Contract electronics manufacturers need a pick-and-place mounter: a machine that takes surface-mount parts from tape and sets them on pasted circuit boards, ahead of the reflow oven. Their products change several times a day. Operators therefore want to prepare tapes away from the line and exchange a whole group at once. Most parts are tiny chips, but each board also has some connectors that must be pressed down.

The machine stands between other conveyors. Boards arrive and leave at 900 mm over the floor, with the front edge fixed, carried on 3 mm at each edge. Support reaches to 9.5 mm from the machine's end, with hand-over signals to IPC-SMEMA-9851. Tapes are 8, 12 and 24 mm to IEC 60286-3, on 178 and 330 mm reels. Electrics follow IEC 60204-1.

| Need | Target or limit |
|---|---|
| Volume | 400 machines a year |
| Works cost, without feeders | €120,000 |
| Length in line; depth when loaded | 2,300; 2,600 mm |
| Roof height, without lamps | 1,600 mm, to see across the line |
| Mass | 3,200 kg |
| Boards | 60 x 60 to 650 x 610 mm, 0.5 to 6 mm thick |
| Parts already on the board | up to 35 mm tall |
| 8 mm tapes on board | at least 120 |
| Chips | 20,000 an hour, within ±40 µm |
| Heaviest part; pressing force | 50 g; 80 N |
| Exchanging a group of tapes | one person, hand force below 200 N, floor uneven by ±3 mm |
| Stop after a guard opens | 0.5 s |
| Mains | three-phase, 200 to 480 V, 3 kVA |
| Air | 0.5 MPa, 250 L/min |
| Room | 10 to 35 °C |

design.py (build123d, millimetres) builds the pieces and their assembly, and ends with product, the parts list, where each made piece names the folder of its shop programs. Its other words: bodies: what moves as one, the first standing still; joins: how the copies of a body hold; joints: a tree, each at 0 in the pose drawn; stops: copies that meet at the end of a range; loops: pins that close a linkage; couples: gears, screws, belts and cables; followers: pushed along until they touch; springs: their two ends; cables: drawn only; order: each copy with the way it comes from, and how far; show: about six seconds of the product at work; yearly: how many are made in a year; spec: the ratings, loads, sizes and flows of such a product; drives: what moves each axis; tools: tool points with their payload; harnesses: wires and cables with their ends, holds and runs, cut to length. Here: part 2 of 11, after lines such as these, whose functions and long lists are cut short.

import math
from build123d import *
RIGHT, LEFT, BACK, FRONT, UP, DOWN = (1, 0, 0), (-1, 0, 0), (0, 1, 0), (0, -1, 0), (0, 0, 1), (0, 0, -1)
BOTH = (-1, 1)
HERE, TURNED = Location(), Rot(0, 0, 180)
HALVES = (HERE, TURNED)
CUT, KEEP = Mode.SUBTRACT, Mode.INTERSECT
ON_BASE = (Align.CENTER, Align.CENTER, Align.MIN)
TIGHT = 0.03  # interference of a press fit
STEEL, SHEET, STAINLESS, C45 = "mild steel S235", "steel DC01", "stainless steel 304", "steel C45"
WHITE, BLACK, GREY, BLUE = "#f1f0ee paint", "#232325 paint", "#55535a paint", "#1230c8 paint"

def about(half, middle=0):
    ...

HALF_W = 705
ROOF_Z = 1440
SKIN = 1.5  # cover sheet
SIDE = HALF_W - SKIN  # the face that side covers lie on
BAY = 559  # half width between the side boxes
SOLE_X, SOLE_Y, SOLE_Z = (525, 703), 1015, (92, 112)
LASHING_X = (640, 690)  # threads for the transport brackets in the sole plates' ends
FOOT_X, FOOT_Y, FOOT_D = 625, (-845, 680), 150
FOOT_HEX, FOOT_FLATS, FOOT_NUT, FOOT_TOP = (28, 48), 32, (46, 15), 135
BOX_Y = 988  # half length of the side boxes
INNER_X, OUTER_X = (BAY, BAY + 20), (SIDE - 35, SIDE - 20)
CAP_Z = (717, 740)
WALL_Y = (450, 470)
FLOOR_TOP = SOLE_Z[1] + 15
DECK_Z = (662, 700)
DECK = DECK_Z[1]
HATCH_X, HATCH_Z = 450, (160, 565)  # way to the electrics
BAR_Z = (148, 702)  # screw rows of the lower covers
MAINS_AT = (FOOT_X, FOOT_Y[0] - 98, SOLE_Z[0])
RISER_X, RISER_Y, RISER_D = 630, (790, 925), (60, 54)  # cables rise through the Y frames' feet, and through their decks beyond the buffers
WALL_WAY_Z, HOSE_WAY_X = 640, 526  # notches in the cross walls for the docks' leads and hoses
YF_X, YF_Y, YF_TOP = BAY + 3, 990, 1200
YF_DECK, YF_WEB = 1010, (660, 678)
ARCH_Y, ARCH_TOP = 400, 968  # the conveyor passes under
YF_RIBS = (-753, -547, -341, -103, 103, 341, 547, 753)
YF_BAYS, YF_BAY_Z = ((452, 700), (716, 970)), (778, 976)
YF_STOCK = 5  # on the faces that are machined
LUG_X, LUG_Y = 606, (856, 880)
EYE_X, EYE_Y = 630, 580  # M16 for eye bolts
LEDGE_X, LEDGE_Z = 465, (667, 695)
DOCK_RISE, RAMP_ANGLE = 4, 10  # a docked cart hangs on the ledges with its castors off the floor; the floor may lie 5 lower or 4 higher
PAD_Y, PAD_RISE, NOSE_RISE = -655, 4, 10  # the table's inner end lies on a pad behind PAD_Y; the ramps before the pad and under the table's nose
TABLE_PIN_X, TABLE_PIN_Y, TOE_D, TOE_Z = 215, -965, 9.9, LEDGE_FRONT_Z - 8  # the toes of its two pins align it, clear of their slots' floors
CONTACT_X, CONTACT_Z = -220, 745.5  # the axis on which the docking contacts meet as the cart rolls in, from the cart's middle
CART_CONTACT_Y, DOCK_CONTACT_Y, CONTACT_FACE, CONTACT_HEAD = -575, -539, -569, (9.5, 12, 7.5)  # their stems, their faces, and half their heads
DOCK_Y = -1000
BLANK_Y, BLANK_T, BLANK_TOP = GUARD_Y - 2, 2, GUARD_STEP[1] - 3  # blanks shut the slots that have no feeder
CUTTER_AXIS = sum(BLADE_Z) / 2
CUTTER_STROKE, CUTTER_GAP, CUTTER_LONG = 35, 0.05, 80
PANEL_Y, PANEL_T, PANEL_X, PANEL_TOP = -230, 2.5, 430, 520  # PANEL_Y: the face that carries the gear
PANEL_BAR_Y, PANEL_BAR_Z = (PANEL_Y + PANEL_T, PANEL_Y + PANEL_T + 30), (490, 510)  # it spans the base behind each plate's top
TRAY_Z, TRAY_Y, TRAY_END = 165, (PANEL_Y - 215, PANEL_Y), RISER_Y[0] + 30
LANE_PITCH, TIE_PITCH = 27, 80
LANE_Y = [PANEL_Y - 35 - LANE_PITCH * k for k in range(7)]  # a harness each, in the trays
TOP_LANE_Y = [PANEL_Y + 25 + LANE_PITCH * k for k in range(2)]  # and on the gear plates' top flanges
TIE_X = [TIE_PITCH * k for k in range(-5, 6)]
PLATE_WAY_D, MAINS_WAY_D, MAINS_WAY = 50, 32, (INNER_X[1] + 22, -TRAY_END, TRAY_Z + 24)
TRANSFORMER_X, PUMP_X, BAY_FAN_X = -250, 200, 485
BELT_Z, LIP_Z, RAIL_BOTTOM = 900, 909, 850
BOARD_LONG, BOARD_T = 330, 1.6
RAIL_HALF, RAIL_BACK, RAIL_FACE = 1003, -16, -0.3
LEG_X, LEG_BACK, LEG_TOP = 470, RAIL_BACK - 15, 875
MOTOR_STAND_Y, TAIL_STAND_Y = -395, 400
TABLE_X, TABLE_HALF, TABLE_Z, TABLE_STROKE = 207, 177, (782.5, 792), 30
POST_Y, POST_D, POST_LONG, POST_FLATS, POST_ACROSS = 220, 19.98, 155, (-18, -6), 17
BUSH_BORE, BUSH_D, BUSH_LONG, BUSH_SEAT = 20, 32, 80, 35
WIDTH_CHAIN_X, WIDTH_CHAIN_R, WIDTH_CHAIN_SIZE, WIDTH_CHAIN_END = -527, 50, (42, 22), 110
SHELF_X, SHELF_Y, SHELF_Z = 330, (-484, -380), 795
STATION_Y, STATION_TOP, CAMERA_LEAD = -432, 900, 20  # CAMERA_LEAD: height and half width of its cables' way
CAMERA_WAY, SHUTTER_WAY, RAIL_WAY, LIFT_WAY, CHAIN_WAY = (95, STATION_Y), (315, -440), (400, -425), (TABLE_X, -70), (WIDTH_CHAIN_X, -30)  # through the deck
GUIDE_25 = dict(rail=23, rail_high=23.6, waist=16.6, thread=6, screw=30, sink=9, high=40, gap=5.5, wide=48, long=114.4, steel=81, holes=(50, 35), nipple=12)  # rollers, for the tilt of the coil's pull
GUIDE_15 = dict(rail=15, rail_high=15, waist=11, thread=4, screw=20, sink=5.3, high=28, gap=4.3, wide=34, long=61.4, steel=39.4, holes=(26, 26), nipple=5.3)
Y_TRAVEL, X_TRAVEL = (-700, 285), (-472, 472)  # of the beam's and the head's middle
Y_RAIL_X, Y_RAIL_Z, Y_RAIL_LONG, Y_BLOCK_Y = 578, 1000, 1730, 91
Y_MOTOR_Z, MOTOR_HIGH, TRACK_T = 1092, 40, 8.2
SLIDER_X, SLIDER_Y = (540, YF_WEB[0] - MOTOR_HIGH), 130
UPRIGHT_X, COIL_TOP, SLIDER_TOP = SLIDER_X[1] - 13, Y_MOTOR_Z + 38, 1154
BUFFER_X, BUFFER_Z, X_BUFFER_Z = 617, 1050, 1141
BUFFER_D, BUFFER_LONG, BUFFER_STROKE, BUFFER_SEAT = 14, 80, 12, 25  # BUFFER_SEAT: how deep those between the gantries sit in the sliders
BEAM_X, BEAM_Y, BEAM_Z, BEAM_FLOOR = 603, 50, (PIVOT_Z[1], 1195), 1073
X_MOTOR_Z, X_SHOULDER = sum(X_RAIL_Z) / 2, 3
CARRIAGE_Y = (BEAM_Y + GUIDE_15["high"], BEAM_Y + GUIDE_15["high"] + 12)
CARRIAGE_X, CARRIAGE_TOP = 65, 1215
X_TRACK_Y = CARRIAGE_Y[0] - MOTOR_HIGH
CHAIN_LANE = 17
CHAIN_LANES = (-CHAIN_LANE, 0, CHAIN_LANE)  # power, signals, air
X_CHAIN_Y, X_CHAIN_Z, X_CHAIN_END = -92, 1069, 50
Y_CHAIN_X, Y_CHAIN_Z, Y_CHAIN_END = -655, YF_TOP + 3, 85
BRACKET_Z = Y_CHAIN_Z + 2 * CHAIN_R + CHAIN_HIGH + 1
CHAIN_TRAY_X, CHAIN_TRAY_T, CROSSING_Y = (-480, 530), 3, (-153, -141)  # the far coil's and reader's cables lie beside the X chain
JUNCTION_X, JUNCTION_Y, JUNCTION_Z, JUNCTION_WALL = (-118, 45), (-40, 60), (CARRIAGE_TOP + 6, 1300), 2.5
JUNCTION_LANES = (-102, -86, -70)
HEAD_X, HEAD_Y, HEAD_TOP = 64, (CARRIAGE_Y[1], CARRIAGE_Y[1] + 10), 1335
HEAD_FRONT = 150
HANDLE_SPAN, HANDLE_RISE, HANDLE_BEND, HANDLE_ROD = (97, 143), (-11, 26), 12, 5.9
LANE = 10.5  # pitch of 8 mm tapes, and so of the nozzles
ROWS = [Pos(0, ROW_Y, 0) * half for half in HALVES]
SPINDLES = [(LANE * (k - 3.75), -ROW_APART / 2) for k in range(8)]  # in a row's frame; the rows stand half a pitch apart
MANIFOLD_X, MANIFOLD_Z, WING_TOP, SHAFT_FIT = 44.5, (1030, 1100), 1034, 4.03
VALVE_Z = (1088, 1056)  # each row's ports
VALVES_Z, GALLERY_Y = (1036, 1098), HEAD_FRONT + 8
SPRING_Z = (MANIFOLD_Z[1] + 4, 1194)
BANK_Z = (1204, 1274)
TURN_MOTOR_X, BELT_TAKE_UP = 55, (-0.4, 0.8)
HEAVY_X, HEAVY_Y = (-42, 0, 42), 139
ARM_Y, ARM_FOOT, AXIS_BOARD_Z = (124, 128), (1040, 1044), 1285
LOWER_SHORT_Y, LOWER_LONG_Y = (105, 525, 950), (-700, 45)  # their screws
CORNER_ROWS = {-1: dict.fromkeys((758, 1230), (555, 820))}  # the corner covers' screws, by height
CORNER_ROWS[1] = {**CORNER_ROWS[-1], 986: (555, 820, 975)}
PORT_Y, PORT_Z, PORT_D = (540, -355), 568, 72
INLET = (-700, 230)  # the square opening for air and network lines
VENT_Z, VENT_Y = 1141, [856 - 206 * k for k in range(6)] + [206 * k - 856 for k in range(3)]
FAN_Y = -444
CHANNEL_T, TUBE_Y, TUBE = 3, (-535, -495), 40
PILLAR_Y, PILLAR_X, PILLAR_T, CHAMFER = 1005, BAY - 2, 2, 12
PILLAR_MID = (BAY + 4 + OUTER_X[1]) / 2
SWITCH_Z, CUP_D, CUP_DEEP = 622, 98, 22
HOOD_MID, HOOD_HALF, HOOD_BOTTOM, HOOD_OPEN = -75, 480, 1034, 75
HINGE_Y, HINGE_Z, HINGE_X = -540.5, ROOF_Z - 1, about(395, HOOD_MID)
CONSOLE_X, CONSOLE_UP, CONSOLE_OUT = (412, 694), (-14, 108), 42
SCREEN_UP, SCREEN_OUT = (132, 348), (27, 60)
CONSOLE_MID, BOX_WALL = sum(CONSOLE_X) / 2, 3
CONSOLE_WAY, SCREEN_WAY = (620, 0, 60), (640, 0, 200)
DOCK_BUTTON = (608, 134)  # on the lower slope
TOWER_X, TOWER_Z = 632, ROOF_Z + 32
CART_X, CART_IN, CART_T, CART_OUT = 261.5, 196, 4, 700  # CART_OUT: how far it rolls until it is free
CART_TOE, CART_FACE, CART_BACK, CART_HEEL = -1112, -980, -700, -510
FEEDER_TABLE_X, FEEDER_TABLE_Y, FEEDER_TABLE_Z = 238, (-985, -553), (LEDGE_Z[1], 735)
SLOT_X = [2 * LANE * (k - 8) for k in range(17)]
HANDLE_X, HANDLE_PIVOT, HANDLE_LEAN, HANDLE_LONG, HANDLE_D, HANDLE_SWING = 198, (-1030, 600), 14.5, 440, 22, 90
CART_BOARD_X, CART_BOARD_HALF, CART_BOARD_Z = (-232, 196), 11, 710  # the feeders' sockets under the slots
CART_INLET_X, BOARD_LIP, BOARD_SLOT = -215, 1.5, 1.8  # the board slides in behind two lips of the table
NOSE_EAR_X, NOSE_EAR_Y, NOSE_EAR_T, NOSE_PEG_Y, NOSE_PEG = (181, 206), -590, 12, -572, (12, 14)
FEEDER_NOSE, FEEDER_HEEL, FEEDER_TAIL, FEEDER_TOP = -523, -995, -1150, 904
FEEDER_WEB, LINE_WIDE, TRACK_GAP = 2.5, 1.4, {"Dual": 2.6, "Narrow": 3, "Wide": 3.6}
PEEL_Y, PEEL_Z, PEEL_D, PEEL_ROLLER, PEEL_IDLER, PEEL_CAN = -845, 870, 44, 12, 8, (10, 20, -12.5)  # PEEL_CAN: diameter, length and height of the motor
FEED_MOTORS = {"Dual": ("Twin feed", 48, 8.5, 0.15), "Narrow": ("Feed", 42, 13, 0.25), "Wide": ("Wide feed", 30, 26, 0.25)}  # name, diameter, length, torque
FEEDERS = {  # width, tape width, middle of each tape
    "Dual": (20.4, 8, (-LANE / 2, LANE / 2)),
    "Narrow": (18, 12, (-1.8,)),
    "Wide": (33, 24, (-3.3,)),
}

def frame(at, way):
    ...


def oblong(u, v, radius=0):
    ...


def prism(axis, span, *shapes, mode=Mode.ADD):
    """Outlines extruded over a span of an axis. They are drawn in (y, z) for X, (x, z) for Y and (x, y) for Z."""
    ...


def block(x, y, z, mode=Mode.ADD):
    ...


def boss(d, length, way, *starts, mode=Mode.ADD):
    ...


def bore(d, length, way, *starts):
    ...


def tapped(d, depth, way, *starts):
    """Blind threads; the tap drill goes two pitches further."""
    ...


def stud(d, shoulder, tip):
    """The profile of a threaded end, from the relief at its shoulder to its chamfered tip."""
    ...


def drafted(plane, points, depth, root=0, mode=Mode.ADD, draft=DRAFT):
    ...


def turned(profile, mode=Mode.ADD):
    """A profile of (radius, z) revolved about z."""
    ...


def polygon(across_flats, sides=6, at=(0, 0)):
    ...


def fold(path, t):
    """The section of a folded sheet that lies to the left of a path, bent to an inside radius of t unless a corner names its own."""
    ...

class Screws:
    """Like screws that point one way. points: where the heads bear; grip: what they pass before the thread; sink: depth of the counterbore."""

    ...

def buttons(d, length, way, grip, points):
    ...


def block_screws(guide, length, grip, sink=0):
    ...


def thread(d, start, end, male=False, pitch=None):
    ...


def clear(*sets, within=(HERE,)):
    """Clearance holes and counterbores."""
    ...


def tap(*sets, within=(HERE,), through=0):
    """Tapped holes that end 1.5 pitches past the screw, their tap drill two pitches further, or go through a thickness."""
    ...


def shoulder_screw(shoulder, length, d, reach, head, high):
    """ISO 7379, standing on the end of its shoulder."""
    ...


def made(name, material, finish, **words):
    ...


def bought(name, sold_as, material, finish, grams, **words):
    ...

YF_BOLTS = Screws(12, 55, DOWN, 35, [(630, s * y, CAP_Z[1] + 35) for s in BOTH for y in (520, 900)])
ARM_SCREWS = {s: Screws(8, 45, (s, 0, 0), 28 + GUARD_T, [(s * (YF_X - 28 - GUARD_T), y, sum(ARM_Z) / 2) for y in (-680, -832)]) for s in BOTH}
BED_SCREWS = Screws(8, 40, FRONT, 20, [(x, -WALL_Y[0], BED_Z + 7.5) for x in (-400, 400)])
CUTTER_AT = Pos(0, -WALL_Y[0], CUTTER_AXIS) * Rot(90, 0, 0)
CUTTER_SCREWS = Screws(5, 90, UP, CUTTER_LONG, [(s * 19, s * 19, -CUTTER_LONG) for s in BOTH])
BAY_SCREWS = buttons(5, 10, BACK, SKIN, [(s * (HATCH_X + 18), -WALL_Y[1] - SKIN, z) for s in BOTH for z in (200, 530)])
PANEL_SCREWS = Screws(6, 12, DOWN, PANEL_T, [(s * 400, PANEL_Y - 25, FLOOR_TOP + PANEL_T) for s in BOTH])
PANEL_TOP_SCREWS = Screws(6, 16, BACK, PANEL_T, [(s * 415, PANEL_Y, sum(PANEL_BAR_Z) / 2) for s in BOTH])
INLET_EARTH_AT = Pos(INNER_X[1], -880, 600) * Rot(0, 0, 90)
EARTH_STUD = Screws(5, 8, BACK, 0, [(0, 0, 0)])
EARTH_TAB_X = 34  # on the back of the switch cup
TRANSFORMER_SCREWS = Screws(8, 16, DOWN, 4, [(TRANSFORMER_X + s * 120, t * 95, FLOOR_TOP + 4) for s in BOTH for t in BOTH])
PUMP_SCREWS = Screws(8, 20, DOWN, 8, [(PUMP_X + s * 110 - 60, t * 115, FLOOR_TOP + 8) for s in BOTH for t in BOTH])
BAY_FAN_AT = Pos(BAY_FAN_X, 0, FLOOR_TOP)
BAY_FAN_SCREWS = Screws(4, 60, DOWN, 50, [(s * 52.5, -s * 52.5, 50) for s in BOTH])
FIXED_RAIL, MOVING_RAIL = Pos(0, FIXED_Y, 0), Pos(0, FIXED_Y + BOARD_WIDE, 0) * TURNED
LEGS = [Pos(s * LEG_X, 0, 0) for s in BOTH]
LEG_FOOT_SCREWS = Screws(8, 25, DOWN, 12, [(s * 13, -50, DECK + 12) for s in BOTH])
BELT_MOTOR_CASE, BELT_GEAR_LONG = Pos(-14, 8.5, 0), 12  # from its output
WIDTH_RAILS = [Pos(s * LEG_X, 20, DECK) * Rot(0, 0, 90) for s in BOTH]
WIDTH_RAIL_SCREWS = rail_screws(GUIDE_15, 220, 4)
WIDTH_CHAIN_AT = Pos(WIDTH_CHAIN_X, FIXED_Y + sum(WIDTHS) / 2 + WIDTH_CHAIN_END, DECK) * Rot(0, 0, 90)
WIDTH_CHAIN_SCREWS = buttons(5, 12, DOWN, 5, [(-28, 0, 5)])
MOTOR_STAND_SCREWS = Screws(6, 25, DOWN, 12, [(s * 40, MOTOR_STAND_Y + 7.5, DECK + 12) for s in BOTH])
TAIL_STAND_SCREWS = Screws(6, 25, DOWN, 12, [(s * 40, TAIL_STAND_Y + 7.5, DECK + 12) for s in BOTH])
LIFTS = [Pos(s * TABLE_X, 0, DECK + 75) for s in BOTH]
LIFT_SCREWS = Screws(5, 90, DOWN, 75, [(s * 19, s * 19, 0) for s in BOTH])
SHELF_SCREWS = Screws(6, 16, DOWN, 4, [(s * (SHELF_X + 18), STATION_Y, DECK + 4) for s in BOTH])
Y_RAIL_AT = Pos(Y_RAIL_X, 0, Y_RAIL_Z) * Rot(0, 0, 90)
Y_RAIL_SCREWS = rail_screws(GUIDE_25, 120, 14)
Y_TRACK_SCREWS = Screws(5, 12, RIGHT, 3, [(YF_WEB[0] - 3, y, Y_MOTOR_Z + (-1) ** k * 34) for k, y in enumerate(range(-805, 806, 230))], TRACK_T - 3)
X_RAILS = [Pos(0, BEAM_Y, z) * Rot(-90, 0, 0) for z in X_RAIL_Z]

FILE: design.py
X_BLOCKS = [X_RAILS[0], *[X_RAILS[1] * half * Pos(34, 0, 0) for half in HALVES[::-1]]]
X_BLOCK_SCREWS = block_screws(GUIDE_15, 12, 7.6, 4.4)
X_TRACK_SCREWS = Screws(5, 12, FRONT, 3, [(x, X_TRACK_Y + 3, X_MOTOR_Z + (-1) ** k * 34) for k, x in enumerate(range(-525, 526, 210))], TRACK_T - 3)
X_COIL_SCREWS = Screws(5, 12, FRONT, 6.5, [(s * 50, CARRIAGE_Y[0] + 6.5, X_MOTOR_Z + t * 25) for s in BOTH for t in BOTH], 5.5)
X_READER_SCREW = Screws(4, 12, DOWN, 6, [(24, 46.5, JUNCTION_Z[0])])
MARK_CAMERA_SCREWS = Screws(4, 12, FRONT, 7.6, [(0, CARRIAGE_Y[0] + 7.6, z) for z in (1020, 1040)], 4.4)
X_BUFFER_Y, X_BUFFER_FACE = CARRIAGE_Y[0] + BUFFER_D / 2 + 1, X_TRAVEL[1] + CARRIAGE_X + 1
Y_BUFFER_FACE = SLIDER_Y - Y_TRAVEL[0] + 2
TRAY_SCREWS = buttons(4, 8, BACK, CHAIN_TRAY_T, [(x, -BEAM_Y - CHAIN_TRAY_T, 1086) for x in (-450, 25, 500)])
BRIDGE_SCREWS = Screws(5, 16, DOWN, 6, [(s * 35, CARRIAGE_Y[0] + 6, JUNCTION_Z[0]) for s in BOTH])
JUNCTION_SCREWS = buttons(4, 8, DOWN, JUNCTION_WALL, [(x, y, JUNCTION_Z[0] + JUNCTION_WALL) for x, y in ((-20, JUNCTION_Y[0] - 6), (JUNCTION_X[1] + 6, 40))])
Y_BRACKET_SCREWS = {s: buttons(5, 12, RIGHT, 3, [(UPRIGHT_X - 3, y, 1140)]) for s, y in zip(BOTH, (-55, 85))}
CHAIN_SCREWS = buttons(5, 8, DOWN, 5, [(-28, 0, 5)])
CHAIN_PEG, CHAIN_PEG_D = (-8, 0, 0), 8  # keeps a chain's fixed end in line
X_CHAIN_AT = Pos(X_CHAIN_END, X_CHAIN_Y, X_CHAIN_Z)
Y_CHAIN_AT = Pos(Y_CHAIN_X, sum(Y_TRAVEL) / 2 + Y_CHAIN_END, Y_CHAIN_Z) * Rot(0, 0, 90)

CHAIN_ARM_Z = DECK + 2 * WIDTH_CHAIN_R + WIDTH_CHAIN_SIZE[1] + 1
X_TOW_AT = Pos(X_CHAIN_END + 2, X_CHAIN_Y, CARRIAGE_TOP)  # the chains' moving ends, under their carriers
Y_TOW_AT = Pos(Y_CHAIN_X, Y_CHAIN_END - 8, BRACKET_Z) * Rot(0, 0, 90)
WIDTH_TOW_AT = Pos(-WIDTH_CHAIN_X, -WIDTH_CHAIN_END - 4, CHAIN_ARM_Z) * Rot(0, 0, -90)
TOW_T, TOW_PEG_D, TOW_EAR, TOW_STUD = 7, 4.5, 10, 13
X_TOW_GRIP, Y_TOW_GRIP, WIDTH_TOW_GRIP = 6, 3, 2
HEAD_SCREWS = Screws(5, 20, FRONT, 10, [(s * 59, HEAD_Y[1], z) for s in BOTH for z in (1088, 1166)])
ALL_SPINDLES = [tuple((row * Pos(*p)).position)[:2] for row in ROWS for p in SPINDLES]
MANIFOLD_SCREWS = Screws(4, 12, BACK, 5.5, [(s * 30, HEAD_Y[1] - 5.5, 1060) for s in BOTH], 4.5)
SEAL_SCREWS = Screws(3, 10, DOWN, 4, [(s * 30, 106, SPRING_Z[0]) for s in BOTH])
TURN_MOTOR_AT = Pos(TURN_MOTOR_X, 0, WING_TOP) * Rot(180, 0, 0)
TURN_MOTOR_SCREWS = Screws(2, 6, DOWN, 4, [(s * 8, s * 8, 4) for s in BOTH])  # NEMA 8
VALVE_SCREWS = Screws(3, 30, FRONT, 25, [(s * 36, HEAD_FRONT + 25, sum(VALVE_Z) / 2) for s in BOTH])
BANK_SCREWS = Screws(4, 12, BACK, 5.5, [(s * 40, HEAD_Y[1] - 5.5, 1250) for s in BOTH], 4.5)
HEAD_BOARD_AT = Pos(0, HEAD_FRONT + 4, 1240) * Rot(-90, 0, 0)
AXIS_BOARD_AT = Pos(0, HEAD_Y[0] - 5, AXIS_BOARD_Z) * Rot(90, 0, 0)
HEAD_BOARD_SCREWS = buttons(3, 6, DOWN, 1.6, [(s * 47, 0, 1.6) for s in BOTH])
HEAD_COVER_SCREWS = {s: buttons(3, 6, (-s, 0, 0), SKIN, [(s * (HEAD_X + SKIN), HEAD_Y[0] + 5, 1290)]) for s in BOTH}
HANDLE_FEET = [(s * 59, y, HEAD_TOP) for s in BOTH for y in HANDLE_SPAN]
SLIDE_SCREWS = Screws(4, 10, BACK, 5.5, [(0, HEAD_Y[1] - 5.5, z) for z in (1058, 1225)], 4.5)
SPINDLE_ARM_SCREWS = Screws(3, 8, FRONT, 4, [(0, ARM_Y[1], z) for z in (1168, 1192)])
HEAVY_MOTOR_AT = Pos(0, HEAVY_Y, ARM_FOOT[1]) * Rot(180, 0, 0)
HEAVY_VALVE_SCREWS = Screws(3, 25, FRONT, 18, [(s * 21, HEAD_Y[1] + 18, 1038) for s in BOTH])

LOWER_SHORT_SCREWS, LOWER_LONG_SCREWS = (buttons(4, 8, LEFT, SKIN, [(HALF_W, y, z) for y in row for z in BAR_Z]) for row in (LOWER_SHORT_Y, LOWER_LONG_Y))
MIDDLE_SCREWS = buttons(4, 8, LEFT, SKIN, [(HALF_W, y, z) for y, z in ((-465, 758), (465, 758), (0, 1230))])
CORNER_SCREWS = {s: buttons(4, 8, LEFT, SKIN, [(HALF_W, s * y, z) for z, row in CORNER_ROWS[s].items() for y in row]) for s in BOTH}
CHANNEL_SCREWS = Screws(6, 12, DOWN, CHANNEL_T, [(672, y, YF_TOP + CHANNEL_T) for y in (-880, -480, 480, 880)])
FAN_AT = Pos(YF_WEB[1], FAN_Y, VENT_Z) * Rot(0, 90, 0)
FAN_SCREWS = Screws(4, 25, DOWN, 15, [(s * 35.75, s * 35.75, 15) for s in BOTH])
ROOF_SCREWS = buttons(4, 8, DOWN, SKIN, [(s * (PILLAR_X - 12), t * 300, ROOF_Z) for s in BOTH for t in BOTH])
POST_SCREWS = {s: buttons(5, 12, (s, 0, 0), 3, [(s * BAY, -930, z) for z in (765, 950)]) for s in BOTH}
PILLAR_FOOT_SCREWS = {s: buttons(5, 10, BACK, PILLAR_T, [(s * PILLAR_MID + t * 36, -PILLAR_Y, 136) for t in BOTH]) for s in BOTH}
WAIST_SCREWS = {s: buttons(4, 5, (s, 0, 0), PILLAR_T, [(s * PILLAR_X, 22, up) for up in (130, 270)]) for s in BOTH}
CROWN_SCREWS = {s: buttons(3, 6, (-s, 0, 0), 3, [(s * YF_X, 22, up) for up in (130, 290)]) for s in BOTH}
EXTENSION_SCREWS = {s: buttons(6, 16, LEFT, 2 * SKIN, [(HALF_W + SKIN, s * y, z) for y, z in ((440, 870), (340, 984))]) for s in BOTH}
HINGES = [Pos(x, HINGE_Y, HINGE_Z) for x in HINGE_X]
FIXED_LEAF_SCREWS = buttons(4, 10, DOWN, SKIN + 3, [(s * 15, 25, 1) for s in BOTH])
GRIP_SCREWS = buttons(5, 12, FRONT, SKIN, [(HOOD_MID + s * 80, SKIN, 42) for s in BOTH])
INTERLOCK_SCREWS = Screws(4, 16, LEFT, 13, [(13 - BAY, y, 1075) for y in (-975, -945)])
HOOD_BUFFER = (-BAY, 48, 215)  # on the slope
SCREEN_SCREWS = Screws(4, 35, FRONT, PILLAR_T + SCREEN_OUT[0], [(CONSOLE_MID + s * 37.5, PILLAR_T, 240 + t * 37.5) for s in BOTH for t in BOTH])  # VESA 75
CONSOLE_SCREWS = buttons(5, 12, FRONT, PILLAR_T, [(x, PILLAR_T, 80) for x in (CONSOLE_X[0] + 22, CONSOLE_X[1] - 22)])
DOCK_BOX_SCREWS = buttons(4, 10, FRONT, PILLAR_T, [(DOCK_BUTTON[0] + s * 21, PILLAR_T, DOCK_BUTTON[1] + 12) for s in BOTH])
DOCK_BUTTON_AT = Pos(DOCK_BUTTON[0], -27, DOCK_BUTTON[1]) * Rot(70, 0, 0)
TOWER_SCREWS = Screws(4, 10, DOWN, 4 + SKIN, [(TOWER_X + 32, s * 16, ROOF_Z + 4) for s in BOTH])
SWITCH_AT = Pos(PILLAR_MID, CUP_DEEP - PILLAR_Y, SWITCH_Z) * Rot(90, 0, 0)

FEEDER_TABLE_SCREWS = Screws(8, 20, UP, 3, [(s * 150, y, FEEDER_TABLE_Z[0] - 3) for s, y in ((-1, -930), (1, -930), (0, -750))])
CART_BOARD_AT = Pos(0, FEEDER_TABLE_Y[0] + BOARD_LIP + BOARD_SLOT, CART_BOARD_Z) * Rot(90, 0, 0)
CART_BOARD_SCREW = buttons(3, 6, DOWN, BOARD_T, [(CART_BOARD_X[1] - 6, 0, BOARD_T)])
TABLE_PINS = [(s * TABLE_PIN_X, TABLE_PIN_Y, FEEDER_TABLE_Z[1]) for s in BOTH]
HANDLE_AT = Pos(HANDLE_X, *HANDLE_PIVOT) * Rot(-HANDLE_LEAN, 0, 0)
TAIL_PEGS = [(0, FEEDER_HEEL, z) for z in (810, 830)]
NOSE_PEGS = [(s * sum(NOSE_EAR_X) / 2, NOSE_PEG_Y, FEEDER_TABLE_Z[1]) for s in BOTH]
BLANK_HOLES = [(x, BLANK_Y - BLANK_T / 2, FEEDER_TABLE_Z[1]) for x in SLOT_X]


# ---------------------------------------------------------------- sockets and seats of cable ties, each shared by a piece and its harness

class Port:
    """Where a unit takes a plug, wires or a hose. size: its socket's diameter or two sides; proud: how far that stands on the face; plug: how far the plug stands out of it."""

    def __init__(self, by, at, out, size=0, proud=0, plug=0, row=None, **words):
        self.by, self.at, self.out, self.size, self.proud, self.plug, self.words = by, at, out, size, proud, plug, words
        self.row = row or (BACK if out[0] else RIGHT)
        self.mouth = tuple(Vector(at) + Vector(out) * proud)


def lead(at, out, proud=4):
    return Port("lead", at, out, 8, proud)


def fitting(at, out, hose):
    return Port("fitting", at, out, hose + 5, 12)


def header(at, out, pins, pitch=5.08):
    return Port(f"pluggable {pitch} {pins}", at, out, (pins * pitch + 2, 12), 3, 10, keyed="coding pins")


def jack(at, out):
    return Port("RJ45", at, out, (16, 14), 2, 22)


def d_sub(at, out):
    return Port("D-sub 9", at, out, (20, 11), 2, 34)


def m8(at, out, pins=4, proud=0):
    return Port(f"M8 {pins}", at, out, 8, proud, 30)


def xh(at, out):
    return Port("JST XH 4", at, out, (12.4, 6), 4, 2.8)


def ph(at, out, pins, proud=3):
    return Port(f"JST PH {pins}", at, out, (2 * pins + 2, 5), proud, 2.4)


def terminals(at, out, pins, pitch, row=RIGHT):
    return Port("ferrule", at, out, (pins * pitch, 6), 1, 5, row, pitch=pitch)


def air_ports(size, length):
    return {"rod side": fitting((0, -size / 2, -8), FRONT, 4), "cap side": fitting((0, -size / 2, 8 - length), FRONT, 4), "switches": Port("M5 3", (0, -size / 2, -length / 2), FRONT, 5, 1, 24)}


def web_face(kind, mouth):
    """The floor of the pockets that open to one side: the web lies between two lanes, or at the right of a single one."""
    return math.copysign(FEEDER_WEB / 2, mouth) if len(FEEDERS[kind][2]) > 1 else -FEEDER_WEB - mouth


HEAD_BOARD_X, CHIP_BOARD_Y, HEAVY_BOARD_Y = 52, 75, 48  # half sizes
INLET_PEG = (4.6 - HEAD_BOARD_X, -22)  # of a Micro-Fit header
BOARD_INLETS = {"J1": Port("Micro-Fit 2x2", (-HEAD_BOARD_X, INLET_PEG[1], 5.5), LEFT, plug=8), "J2": ph((-HEAD_BOARD_X, 18, 4), LEFT, 4, 0)}
GANTRY_AXES = ("near y", "far y", "x")
PORTS = {
    "Isolator": {"line": terminals((0, -30, -32), FRONT, 3, 11), "load": terminals((0, -30, -52), FRONT, 3, 11)},
    "Earth bar": {name: terminals((x, -10, -6), DOWN, 3, 6) for name, x in (("first", -21), ("second", 0), ("third", 21))},
    "Earth tab": {"blade": Port("spade 6.3", (EARTH_TAB_X, 0, -SKIN - 10), DOWN)},
    "Terminal row": {"long": terminals((0, -22, -28), DOWN, 14, 6), "left": terminals((-22, -6, -28), DOWN, 7, 6), "right": terminals((22, -6, -28), DOWN, 7, 6),
                     **{f"top {k + 1}": terminals((17.5 * (k - 2), -20, 28), UP, 4, 4) for k in (0, 1, 3, 4)}, "top 3": terminals((0, -20, 28), UP, 5, 3.5)},
    "Breaker": {"line": terminals((0, -20, 42.5), UP, 3, 17.5), "load": terminals((0, -28, -42.5), DOWN, 3, 17.5)},
    "Contactor": {"upper": terminals((0, -55, 42.5), UP, 3, 13), "lower": terminals((0, -55, -42.5), DOWN, 3, 13), "coil": terminals((0, -20, 42.5), UP, 4, 6)},
    "Safety relay": {"right side": terminals((-5, -60, -50), DOWN, 9, 5, BACK), "left side": terminals((5, -60, -50), DOWN, 9, 5, BACK), "exhaust": terminals((0, -18, -50), DOWN, 4, 5),
                     **{name: terminals((0, y, 50), UP, 5, 4) for name, y in (("docks", -7), ("coil 1", -20), ("coil 2", -35), ("supply", -70), ("feeders", -85))}},
    "Bay fan": {"lead": lead((0, 60, 42), BACK)},
    **dict.fromkeys(("Supply 24 V", "Supply 48 V"), {"in": terminals((0, -28, -62.5), DOWN, 3, 8), "out": terminals((0, -45, 62.5), UP, 2, 8)}),
    "IO module": {"supply": header((-55, -20, 50), UP, 2), "feeders": header((-55, -44, 50), UP, 2), "docks": terminals((-58, -7, 50), UP, 4, 4),
                  "front deck": header((12, -20, 50), UP, 27, 3.81), "rear deck": header((26, -42, 50), UP, 21, 3.81),
                  "right side": terminals((0, -36, -50), DOWN, 29, 4.5), "left side": terminals((0, -48, -50), DOWN, 23, 4.5),
                  "bus in": jack((0, -18, -50), DOWN), "bus out": jack((50, -18, -50), DOWN), "valves": Port("M12 4", (-45, -18, -50), DOWN, 12, 4, 40)},
    "Stepper driver": {"supply": header((-18, -20, 55), UP, 2), "motors": header((0, -45, 55), UP, 12, 3.81), "bus in": jack((12, -18, -55), DOWN)},
    "Air unit": {"island": fitting((0, -75, 20), UP, 8), "air in": fitting((-20, -98, -20), DOWN, 8), "vacuum in": fitting((20, -98, -20), DOWN, 12),
                 **{name: fitting((x, -70, -20), DOWN, 8) for name, x in (("rear air", -24), ("front air", -8), ("front vacuum", 20))}},
    "Transformer": {"terminals": terminals((TRANSFORMER_X, 20, FLOOR_TOP + 268), BACK, 14, 10)},
    "Vacuum pump": {"supply": lead((PUMP_X - 60, 105, FLOOR_TOP + 145), BACK), "inlet": fitting((PUMP_X + 130, 20, FLOOR_TOP + 305), BACK, 12)},
    "Servo drive": {"mains": header((80, -62, -72), DOWN, 4), "bus in": jack((30, -62, -72), DOWN), "bus out": jack((-20, -62, -72), DOWN), "logic": header((-60, -62, -72), DOWN, 5, 3.81),
                    **{f"{axis} motor": header((42 * k - 4, -100, -72), DOWN, 4) for k, axis in enumerate(GANTRY_AXES)},
                    **{f"{axis} reader": d_sub((42 * k - 4, -130, -72), DOWN) for k, axis in enumerate(GANTRY_AXES)}},
    "Controller": {"supply": header((-100, -35, -95), DOWN, 2), "bus": jack((-100, -62, -95), DOWN), "network": jack((-80, -85, -95), DOWN),
                   **{f"{name} head": d_sub((x, -60, -95), DOWN) for name, x in (("front", -50), ("rear", 10))},
                   **{f"{name} mark camera": jack((x, -85, -95), DOWN) for name, x in (("front", -50), ("rear", 10))},
                   **{f"{name} screen": jack((x, -85, -95), DOWN) for name, x in (("front", 45), ("rear", -20))},
                   **{f"{name} part camera": jack((x, -40, 95), UP) for name, x in (("front", 20), ("rear", -20))}},
    "Valve island": {"left": fitting((-26, -24, 64), UP, 14), "right": fitting((3, -24, 64), UP, 20), "air": fitting((29, -24, 64), UP, 8), "bus": Port("M12 4", (0, -24, -64), DOWN, 12, 4, 40),
                     "exhaust": m8((26, -24, -64), DOWN, 4, 4), **{f"{hand} switches": Port("Micro-Fit 2x12", (x, -56, 59), UP, (34, 8), 2, 8, keyed="coding pins") for hand, x in (("left", -18), ("right", 18))}},
    "Lock cylinder": {"rod side": air_ports(47, 54)["rod side"], "switches": lead(air_ports(47, 54)["switches"].at, FRONT)},
    "Cutter cylinder": air_ports(54.5, CUTTER_LONG),
    "Lift cylinder": air_ports(54.5, 75),
    "Shutter cylinder": air_ports(27.5, 40),
    "Dock contact": {"lead": Port("Nano-Fit 2x4", (0, DOCK_CONTACT_Y, LEDGE_Z[0]), DOWN, plug=7)},  # in the end of its stem
    "Cart contact": {"lead": lead((0, CART_CONTACT_Y - CONTACT_HEAD[1], CONTACT_Z), FRONT, 0)},
    "Cart board": {**{f"J{k}": Port("Dupont 2x2", (x, 0, 4.1), UP, plug=14) for k, x in enumerate(SLOT_X, 1)}, "J18": Port("JST VH 8", (CART_INLET_X, 0, 12.5), UP, plug=5.5)},
    **{f"{unit} motor": {"lead": lead((-LANE / 2, 0, -d / 2), DOWN, 0)} for unit, d, _, _ in FEED_MOTORS.values()},
    **{f"{kind} peel motor": {"lead": lead((web_face(kind, -wide / 2) - 1.4, PEEL_CAN[1] / 2, PEEL_CAN[2]), BACK, 0)} for kind, (wide, _, _) in FEEDERS.items()},
    "Belt motor": {"lead": xh(tuple((BELT_MOTOR_CASE * Pos(-21.15, 0, -28 - BELT_GEAR_LONG)).position), LEFT)},
    "Width motor": {"lead": xh((28.5, 0, STATION_Y - MOTOR_STAND_Y), RIGHT)},
    "Board sensor": {"lead": lead((0, 0, -8), DOWN, 0)},
    "Width sensor": {"lead": lead((0, 0, -12), DOWN, 0)},
    "Part camera": {"lead": jack((26, STATION_Y, SHELF_Z + 10), RIGHT)},
    "Lamp board": {"J1": ph((24, -24, -6), DOWN, 2, 0)},
    "Y coil": {"lead": lead((644, CROSSING_Y[0], Y_MOTOR_Z), LEFT)},
    "Y reader": {"lead": lead((550, CROSSING_Y[1], 1058), UP)},
    "X coil": {"lead": lead((-86, CARRIAGE_Y[0], 1112), BACK)},
    "X reader": {"lead": m8((6, 46.5, CARRIAGE_TOP), UP, 6, 7)},  # its boss keeps it from turning
    "Mark camera": {"lead": lead((-15, CARRIAGE_Y[0] - 6, 1040), LEFT)},
    "Chip head board": {**BOARD_INLETS, "J3": ph((38, -CHIP_BOARD_Y, 4), FRONT, 6, 0),
                        **{ref: ph((x, CHIP_BOARD_Y, 4), BACK, pins, 0) for ref, x, pins in (("J4", 40, 7), ("J5", -40, 7), ("J6", -15, 12), ("J7", 15, 12))}},
    "Z motor bank": {"socket": ph((36, HEAD_Y[1] + 6, BANK_Z[1]), UP, 6)},
    "Turn motor": {"lead": lead((0, 0, -42), DOWN)},
    "Chip valves": {"vacuum": fitting((-MANIFOLD_X, GALLERY_Y, VALVE_Z[1]), LEFT, 8), "air": fitting((-MANIFOLD_X, GALLERY_Y + 11, VALVES_Z[0] + 8), LEFT, 6),
                    **{name: ph((x, GALLERY_Y, VALVES_Z[1]), UP, 12) for name, x in (("near row", -15), ("far row", 15))}},
    "Heavy head board": {**BOARD_INLETS, "J3": ph((26, 22, 7.6), UP, 8, 0),  # one way is empty, so that no spindle's plug fits it
                         **{f"J{first + k}": ph((33 * (k - 1), y, 7.6), UP, pins, 0) for first, y, pins in ((4, 42, 9), (7, 32, 7)) for k in range(3)}},
    "Z actuator": {"lead": lead((0, 113, 1330), UP)},
    "Spindle motor": {"lead": lead((-16, -13, -56), UP, 0), "air": Port("fitting", (16, -11, -64), DOWN, 8, 6)},
    "Heavy valves": {"air": fitting((-60, 109, 1048), UP, 8), "lead": lead((26, 108, 1048), UP), **{f"nozzle {k}": fitting((x + 16, 108, 1048), UP, 4) for k, x in enumerate(HEAVY_X, 1)}},
    "Fan": {"lead": lead((0, 0, 0), DOWN, 0)},
    "Hood interlock": {"lead": m8((-BAY, -960, 1075), LEFT)},
    "Screen housing": {"link": jack((SCREEN_WAY[0], -SCREEN_OUT[0], SCREEN_WAY[2]), BACK)},
    **dict.fromkeys(("Push button", "Selector", "Stop button body"), {"lugs": Port("solder", (0, 0, -30), DOWN, pitch=4)}),
    "Status lamp": {"lead": m8((0, 0, -10), DOWN, 3)},
    "Tower foot": {"lead": m8((TOWER_X, 0, ROOF_Z), DOWN)},
}


def sockets(piece):
    for port in PORTS[piece].values():
        if port.proud:
            for wall, low, mode in ((0, -1, Mode.ADD), (1, port.proud - 0.8, CUT)):
                with Locations(Plane(port.at, port.row, port.out).offset(low)):
                    if isinstance(port.size, tuple):
                        Box(port.size[0] - 2 * wall, port.size[1] - 2 * wall, port.proud - low, align=ON_BASE, mode=mode)
                    else:
                        Cylinder(port.size / 2 - wall, port.proud - low, align=ON_BASE, mode=mode)


class Ties:
    """Seats of cable ties on a face that looks toward up. points: under the bundle; wide: between the two holes that each tie passes."""

    def __init__(self, up, along, wide, points):
        self.up, self.along, self.wide, self.points = up, along, wide, points


def tie_holes(thick, *sets):
    for ties in sets:
        across = Vector(ties.up).cross(Vector(ties.along)) * (ties.wide / 2)
        bore(4.5, thick, tuple(-Vector(ties.up)), *sorted({tuple(Vector(point) + across * s) for point in ties.points for s in BOTH}))


def tie_mount(ties):
    """A saddle on a unit's face, 4 high, with a tunnel for the tie."""
    with Locations(*[Plane(point, ties.along, ties.up).offset(-4) for point in ties.points]):
        Box(12, ties.wide, 4, align=ON_BASE)
        Box(6, ties.wide, 2.2, align=ON_BASE, mode=CUT)


TRAY_TIES = [Ties(UP, RIGHT, LANE_PITCH, [(x, y, TRAY_Z) for x in TIE_X]) for y in LANE_Y]
TOP_TIES = [Ties(UP, RIGHT, LANE_PITCH, [(x, y, PANEL_TOP) for x in TIE_X]) for y in TOP_LANE_Y]
MAINS_TIE = Ties(UP, BACK, 18, [(MAINS_WAY[0], 100 - TRAY_END, TRAY_Z)])
CHANNEL_TIES = Ties(UP, FRONT, 28, [(640, y, YF_TOP + CHANNEL_T) for y in (820, 600, 380)])
FAN_TIES = Ties(DOWN, FRONT, 28, [(640, y, YF_TOP) for y in (-820, -600)])
POST_TIES = Ties(RIGHT, UP, 20, [(YF_X, -1000, 1120), (YF_X, -950, 1340)])
COMB_TIES = Ties(UP, RIGHT, CHAIN_LANE, [(-52, y, 8) for y in CHAIN_LANES])
BRACKET_TIES = [Ties(DOWN, FRONT, CHAIN_LANE, [(Y_CHAIN_X + lane, Y_CHAIN_END - 20, BRACKET_Z) for lane in CHAIN_LANES]),
                Ties(UP, FRONT, CHAIN_LANE, [(Y_CHAIN_X + lane, -15, BRACKET_Z + 3) for lane in CHAIN_LANES]),
                *[Ties(RIGHT, DOWN, CHAIN_LANE, [(3 - UPRIGHT_X, lane - 120, z) for lane in CHAIN_LANES]) for z in (1275, 1170)]]
CHAIN_TRAY_TIES = [Ties(UP, RIGHT, CHAIN_LANE, [(x, X_CHAIN_Y + lane, X_CHAIN_Z) for lane in CHAIN_LANES]) for x in range(-465, -100, 115)]
CROSSING_TIES = [Ties(UP, RIGHT, 12, [(x, y, X_CHAIN_Z) for y in CROSSING_Y]) for x in (*range(-330, 421, 125), 520)]
BRIDGE_TIES = [Ties(DOWN, LEFT, CHAIN_LANE, [(X_CHAIN_END - 8, X_CHAIN_Y + lane, CARRIAGE_TOP) for lane in CHAIN_LANES]),
               Ties(UP, LEFT, CHAIN_LANE, [(-32, X_CHAIN_Y + lane, JUNCTION_Z[0]) for lane in CHAIN_LANES]),
               *[Ties(UP, BACK, 16, [(x, y, JUNCTION_Z[0]) for x in JUNCTION_LANES]) for y in (-28, 45)]]
COIL_TIE = Ties(RIGHT, DOWN, 6, [(-71.5, CARRIAGE_Y[0] + 6, 1104)])
ACTUATOR_TIE = Ties(BACK, DOWN, 6, [(-16, 120, 1150)])
LEG_TIE = Ties(FRONT, UP, 50, [(0, LEG_BACK, 790)])
RAIL_TIES = Ties(FRONT, RIGHT, 13, [(x, RAIL_BACK, RAIL_BOTTOM + 3.5) for x in (660, 860)])
CHAIN_ARM_TIES = [Ties(up, BACK, 20, [(-WIDTH_CHAIN_X, y - WIDTH_CHAIN_END, CHAIN_ARM_Z + z)]) for up, y, z in ((DOWN, 7, 0), (UP, 49, 2))]
CART_TIE = Ties(LEFT, UP, 14, [(-CART_T / 2, CART_FACE + 4, 610)])


# ---------------------------------------------------------------- shapes of catalogue units

def cylinder_body(name, size, length, spacing, piston, rod, stroke, hole):
    """Compact air cylinder, ISO 21287: front face on z = 0, body below, push-in fittings toward -y. A port without one is a vent."""
    with BuildPart() as body:
        prism("Z", (-length, 0), oblong(about(size / 2), about(size / 2), size / 10))
        bore(piston, stroke + 10, DOWN, (0, 0, -15))
        bore(rod + 0.1, 15, DOWN, (0, 0, 0))
        bore(hole, length, DOWN, *[(s * spacing / 2, t * spacing / 2, 0) for s in BOTH for t in BOTH])
        sockets(name)
        channel = (piston + rod) / 4
        bore(2, size / 2 + 13 - channel, BACK, *[port.mouth for port in air_ports(size, length).values() if port.by == "fitting"])
        bore(2, length - 16, DOWN, (0, -channel, -8))
    return body.part


def cylinder_rod(piston, rod, stroke, shoulder, d, reach, out=0):
    """Its piston and rod, run out so far; a thread of negative reach is a tapped hole."""
    with BuildPart() as part:
        boss(piston - 0.1, 10, DOWN, (0, 0, out - stroke - 15))
        boss(rod, stroke + 15 + shoulder, DOWN, (0, 0, out + shoulder))
        boss(d, abs(reach), UP if reach > 0 else DOWN, (0, 0, out + shoulder), mode=Mode.ADD if reach > 0 else CUT)
    return part.part


def rail_section(guide, play=0):
    w, n, h = guide["rail"] / 2 + play, guide["waist"] / 2 + play, guide["rail_high"]
    side = [(w, -play), (w, 0.45 * h), (n, 0.58 * h), (n, 0.68 * h), (w, 0.8 * h), (w, h + play)]
    return side + [(-y, z) for y, z in side[::-1]]


def guide_rail(guide, length, screws):
    """A profile rail along x, its seat on z = 0."""
    with BuildPart() as rail:
        prism("X", about(length / 2), rail_section(guide))
        clear(screws)
    return rail.part


def grease_nipple(long):
    """A hexagon, a neck and a ball head."""
    with BuildPart() as nipple:
        prism("Z", (0, 0.3 * long), polygon(0.65 * long))
        turned([(r * long, z * long) for r, z in ((0, 0), (0.18, 0), (0.18, 0.6), (0.27, 0.7), (0.27, 0.8), (0.15, 1), (0, 1))])
    return nipple.part

def guide_block(guide, screws):
    nipple = frame((guide["long"] / 2, 0, (guide["rail_high"] + guide["high"]) / 2), RIGHT) * grease_nipple(guide["nipple"])
    with BuildPart() as carriage:
        block(about(guide["steel"] / 2), about(guide["wide"] / 2), (guide["gap"], guide["high"]))
        block(about(guide["long"] / 2), about(guide["wide"] / 2 - 0.7), (guide["gap"], guide["high"] - 1.5))  # end caps and wipers
        prism("X", about(guide["long"] / 2), rail_section(guide, 0.05), mode=CUT)
        add(nipple)
        tap(screws)
    return carriage.part


def motor_case(size, length, pilot, shaft):
    """A square motor: flange on z = 0, body below."""
    edge, cut = size / 2, size / 2 - size / 10
    with BuildPart() as case:
        prism("Z", (-length, 0), [(edge, -cut), (edge, cut), (cut, edge), (-cut, edge), (-edge, cut), (-edge, -cut), (-cut, -edge), (cut, -edge)])
        boss(pilot, 1.5, UP, (0, 0, 0))
        bore(shaft + 0.06, length - 3, DOWN, (0, 0, 1.5))
    return case.part


@bought("Shoulder screw 6x10", "shoulder screw 6 x 10, M5, ISO 7379, 12.9", "alloy steel", "blackened steel", 6, threads=[thread(5, (0, 0, 0), (0, 0, -9.5), True)])
def make_shoulder_screw_6x10():
    return shoulder_screw(6, 10, 5, 9.5, 10, 4.5)


# ---------------------------------------------------------------- base

@made("Sole plate", STEEL, BLACK, threads=[*[thread(30, (FOOT_X, y, SOLE_Z[0]), (FOOT_X, y, SOLE_Z[1])) for y in FOOT_Y], thread(20, MAINS_AT, (*MAINS_AT[:2], SOLE_Z[1]), pitch=1.5)])
def make_sole_plate():
    with BuildPart() as plate:
        prism("Z", SOLE_Z, oblong(SOLE_X, about(SOLE_Y), 4))
        bore(30, 20, UP, *[(FOOT_X, y, SOLE_Z[0]) for y in FOOT_Y])
        bore(20, 20, UP, MAINS_AT)  # M20 x 1.5, EN 60423
        for s in BOTH:
            tapped(8, 16, (0, -s, 0), *[(x, s * SOLE_Y, sum(SOLE_Z) / 2) for x in LASHING_X])
    return plate.part


@bought("Mains gland", "cable gland M20 x 1.5, for cables of 7 to 13", "brass", "nickel", 32, threads=[thread(20, (0, 0, 0), (0, 0, 8), True, 1.5)])
def make_mains_gland():
    with BuildPart() as gland:
        turned([(0, -24), (11, -24, 4), (11, 0), (10, 0), (10, 8), (0, 8)])
        for span in ((-4, 0), (-18, -9)):
            prism("Z", span, polygon(24))
        bore(12, 32, DOWN, (0, 0, 8))
    return gland.part


def switch_notch(span):
    prism("X", span, oblong(about(12, -BOX_Y), about(30, SWITCH_Z), 8), mode=CUT)


@made("Inner plate", STEEL, BLACK)
def make_inner_plate():
    with BuildPart() as plate:
        block(INNER_X, about(BOX_Y), (SOLE_Z[1], CAP_Z[0]))
        prism("X", INNER_X, *[oblong(about(102, s * 343), (TRAY_Z - 15, TRAY_Z + 85), 20) for s in BOTH], mode=CUT)  # cable ways
        switch_notch(INNER_X)
        tap(EARTH_STUD, within=[INLET_EARTH_AT])
    return plate.part


@made("Outer plate", STEEL, BLACK)
def make_outer_plate():
    with BuildPart() as plate:
        block(OUTER_X, about(BOX_Y), (SOLE_Z[1], CAP_Z[0]))
        bore(PORT_D + 28, 15, RIGHT, *[(OUTER_X[0], y, PORT_Z) for y in PORT_Y])
        prism("X", OUTER_X, oblong(about(55, INLET[0]), about(55, INLET[1]), 15), mode=CUT)
        switch_notch(OUTER_X)
    return plate.part


@made("End plate", STEEL, BLACK)
def make_end_plate():
    with BuildPart() as plate:
        block((BAY + 4, OUTER_X[1]), (-BOX_Y - 15, -BOX_Y), (SOLE_Z[1], CAP_Z[0]))
        bore(CUP_D + 6, 15, FRONT, (PILLAR_MID, -BOX_Y, SWITCH_Z))
        tap(PILLAR_FOOT_SCREWS[1], through=15)
    return plate.part


@made("Cap plate", STEEL, BLACK)
def make_cap_plate():
    with BuildPart() as plate:
        block((BAY, OUTER_X[1]), about(BOX_Y + 12), CAP_Z)
        block((BAY, YF_X), about(BOX_Y + 12), (CAP_Z[1], CAP_Z[1] + 2))  # the edge that locates the Y frame
        tap(YF_BOLTS, through=25)
        bore(RISER_D[0], 25, UP, *[(RISER_X, s * RISER_Y[0], CAP_Z[0]) for s in BOTH])
    return plate.part


@made("Side tray", SHEET, BLACK)
def make_side_tray():
    """Between the plates of a side box, it leads the cables that are pulled in up to both risers."""
    with BuildPart() as tray:
        low = TRAY_Z - SKIN
        prism("X", (INNER_X[1], OUTER_X[0]), fold([(-TRAY_END, CAP_Z[0] - 10), (-TRAY_END, low), (TRAY_END, low), (TRAY_END, CAP_Z[0] - 10)], SKIN))
        bore(MAINS_WAY_D, SKIN, BACK, MAINS_WAY)  # from the isolator
        tie_holes(SKIN, MAINS_TIE)
    return tray.part


@made("Cover bar", STEEL, BLACK)
def make_cover_bar():
    with BuildPart() as bar:
        block((OUTER_X[1], SIDE), about(BOX_Y - 18), about(10))
        tapped(4, 8, LEFT, *[(SIDE, y, 0) for y in (*LOWER_SHORT_Y, *LOWER_LONG_Y)])
    return bar.part


@made("Cross wall", STEEL, BLACK)
def make_cross_wall():
    with BuildPart() as wall:
        span = (-WALL_Y[1], -WALL_Y[0])
        block(about(BAY), span, (SOLE_Z[1], DECK_Z[0]))
        prism("Y", span, oblong(about(HATCH_X), HATCH_Z, 8), mode=CUT)
        bore(20, 20, FRONT, (0, -WALL_Y[0], CUTTER_AXIS))
        prism("Y", span, *[oblong(about(11, x), (WALL_WAY_Z - 11, DECK), 10) for s in BOTH for x in (s * CART_X + CONTACT_X, s * HOSE_WAY_X)], mode=CUT)
        clear(BED_SCREWS)
        tap(CUTTER_SCREWS, within=[CUTTER_AT])
        tap(BAY_SCREWS)
    return wall.part


@made("Floor plate", STEEL, BLACK)
def make_floor_plate():
    with BuildPart() as plate:
        block(about(BAY), about(WALL_Y[0]), (SOLE_Z[1], FLOOR_TOP))
        bore(116, 15, DOWN, BAY_FAN_AT.position)  # air inlet
        tap(BAY_FAN_SCREWS, within=[BAY_FAN_AT], through=15)
        tap(TRANSFORMER_SCREWS, PUMP_SCREWS, through=15)
        tap(PANEL_SCREWS, within=HALVES, through=15)
    return plate.part


@made("Panel bar", STEEL, BLACK)
def make_panel_bar():
    with BuildPart() as bar:
        block(about(BAY), PANEL_BAR_Y, PANEL_BAR_Z)
        tap(PANEL_TOP_SCREWS)
    return bar.part


@made("Deck", STEEL, BLACK)
def make_deck():
    with BuildPart() as deck:
        block(about(BAY), about(WALL_Y[1]), DECK_Z)
        posts = [(s * TABLE_X, t * POST_Y, DECK) for s in BOTH for t in BOTH]
        bore(BUSH_D - TIGHT / 2, BUSH_SEAT, DOWN, *posts)  # N7, ball bushes
        bore(24, 40, DOWN, *posts)
        bore(40, 40, DOWN, *[(s * RAIL_WAY[0], t * RAIL_WAY[1], DECK) for s in BOTH for t in BOTH])  # cable ways and slings
        bore(22, 40, DOWN, *[(s * x, s * y, DECK) for s in BOTH for x, y in (CAMERA_WAY, SHUTTER_WAY)], *[(s * LIFT_WAY[0], LIFT_WAY[1], DECK) for s in BOTH], (*CHAIN_WAY, DECK))
        tap(WIDTH_RAIL_SCREWS, within=WIDTH_RAILS)
        tap(WIDTH_CHAIN_SCREWS, within=[WIDTH_CHAIN_AT])
        peg_hole(WIDTH_CHAIN_AT, 5)
        tap(LIFT_SCREWS, within=LIFTS)
        tap(LEG_FOOT_SCREWS, within=[FIXED_RAIL * leg for leg in LEGS])
        tap(SHELF_SCREWS, within=HALVES)
        tap(MOTOR_STAND_SCREWS, TAIL_STAND_SCREWS)
    return deck.part


@bought("Levelling foot", "levelling foot M30 with steel pad 150 and lock nut, 60 kN", "steel", "blackened steel", 4000, threads=[thread(30, (0, 0, SOLE_Z[0]), (0, 0, FOOT_TOP), True)])
def make_levelling_foot():
    top, (flats, high) = FOOT_HEX[0], FOOT_NUT
    with BuildPart() as foot:
        turned([(0, 0), (FOOT_D / 2 - 1, 0), (FOOT_D / 2, 1), (FOOT_D / 2, 18, 4), (30, top), (10, top), (10, FOOT_HEX[1]), *stud(30, FOOT_HEX[1], FOOT_TOP)])
        prism("Z", FOOT_HEX, polygon(FOOT_FLATS))
        prism("Z", (SOLE_Z[0] - high, SOLE_Z[0]), polygon(flats))
    return foot.part


YF_PARTING = SIDE + YF_STOCK


def y_frame_form():
    """The casting's outside: parted on its outer face, with stock wherever it is machined."""
    inner, web, low = YF_X - YF_STOCK, YF_WEB[0] + 3, CAP_Z[1] - YF_STOCK - 4
    legs = [(-YF_Y, low), (-ARCH_Y, low), (-ARCH_Y, ARCH_TOP, 25), (ARCH_Y, ARCH_TOP, 25), (ARCH_Y, low), (YF_Y, low)]
    with BuildPart() as form:
        for top, face in ((YF_DECK + 2, inner), (YF_TOP + YF_STOCK + 1, web)):
            drafted(Plane.YZ.offset(YF_PARTING), [*legs, (YF_Y, top, 5), (-YF_Y, top, 5)], face - YF_PARTING)
        prism("Y", about(LUG_Y[0]), [(web + 1, YF_DECK), (web + 1, YF_DECK + 9), (web, YF_DECK + 9), (web - 9, YF_DECK)])  # eases the corner under the web
        drafted(Plane.YZ.offset(web), oblong(about(847), about(47, Y_MOTOR_Z), 12), YF_WEB[0] - YF_STOCK - web, draft=45)  # pad for the magnets
        for s in BOTH:
            drafted(Plane.YZ.offset(web), oblong(sorted((s * (LUG_Y[0] - YF_STOCK), s * LUG_Y[1])), (YF_DECK - 15, BUFFER_Z + 18), 4), LUG_X - web)
    return form.part


def y_frame_core():
    """It leaves the bays in the legs and the fields between the ribs."""
    parting, ribs = Plane.YZ.offset(YF_PARTING), (12 - YF_Y, *YF_RIBS, YF_Y - 12)
    with BuildPart() as sand:
        drafted(parting, oblong(about(YF_Y - 10), (YF_BAY_Z[0] - 10, YF_TOP + 40), 6), 50)  # its print
        for s in BOTH:
            for bay in YF_BAYS:
                drafted(parting, oblong(sorted(s * y for y in bay), YF_BAY_Z, 15), YF_X + 18 - YF_PARTING, 6)
        for a, b in zip(ribs, ribs[1:]):
            drafted(parting, oblong((a + 7, b - 7), (YF_DECK - 8, YF_TOP - 13), 8), YF_WEB[1] - YF_PARTING, 4)
    return sand.part


RAIL_SEAT = [(YF_X - 10, Y_RAIL_Z), (Y_RAIL_X + GUIDE_25["rail"] / 2, Y_RAIL_Z), (Y_RAIL_X + GUIDE_25["rail"] / 2, Y_RAIL_Z + 4), (LUG_X - 2, Y_RAIL_Z + 4), (LUG_X - 2, YF_DECK + 10), (YF_X - 10, YF_DECK + 10)]
BOLT_SEATS, BOLT_SEAT_X = [oblong(about(24, y), (z, z + 30), 11) for _, y, z in YF_BOLTS.points], YF_BOLTS.points[0][0] - 16


@made("Y frame", "cast iron GJL-300", "#2e3036 paint")
def make_y_frame():
    with BuildPart() as part:
        add(y_frame_form())
        add(y_frame_core(), mode=CUT)
        block((YF_X, SIDE), about(YF_Y), (CAP_Z[1], YF_TOP), KEEP)
        prism("Y", about(YF_Y), RAIL_SEAT, mode=CUT)
        block((YF_X, YF_WEB[0]), about(LUG_Y[0]), (BUFFER_Z - 20, YF_TOP), CUT)  # faces for magnets and buffers
        prism("X", (BOLT_SEAT_X, SIDE), *BOLT_SEATS, mode=CUT)
        clear(YF_BOLTS)
        bore(RISER_D[0], 50, UP, *[(RISER_X, s * RISER_Y[0], CAP_Z[1]) for s in BOTH])
        bore(RISER_D[1], 50, DOWN, *[(RISER_X, s * RISER_Y[1], YF_DECK + 5) for s in BOTH])
        bore(74, 18, RIGHT, (YF_WEB[0], FAN_Y, VENT_Z))
        bore(16, 50, DOWN, *[(EYE_X, s * EYE_Y, YF_DECK + 5) for s in BOTH])
        tap(Y_RAIL_SCREWS, within=[Y_RAIL_AT])
        tap(Y_TRACK_SCREWS, POST_SCREWS[1], *EXTENSION_SCREWS.values(), MIDDLE_SCREWS, *CORNER_SCREWS.values())
        tap(POST_SCREWS[-1], within=[TURNED])
        tap(ARM_SCREWS[1], through=18)
        tap(ARM_SCREWS[-1], within=[TURNED], through=18)
        tap(CHANNEL_SCREWS)
        tap(FAN_SCREWS, within=[FAN_AT], through=18)
        for s in BOTH:
            bore(BUFFER_D, 24, (0, s, 0), (BUFFER_X, s * LUG_Y[0], BUFFER_Z))  # M14 x 1.5
    return part.part


# ---------------------------------------------------------------- docks and tape cutters

def ramp_run(rise):
    return rise / math.tan(math.radians(RAMP_ANGLE))


def toe_way(x, play):
    """A flared slot that leads a table pin's toe to its stop."""
    half = TOE_D / 2 + play
    side = [(half, TABLE_PIN_Y + TOE_D / 2 + 0.05, 4.5), (half, TABLE_PIN_Y - 8, 5), (half + 2.8, DOCK_Y + 6, 5), (half + 2.8, DOCK_Y - 12, 4.5)]
    return [(x + u, *rest) for u, *rest in side] + [(x - u, *rest) for u, *rest in side[::-1]]


PAD_FOOT = PAD_Y - ramp_run(PAD_RISE)
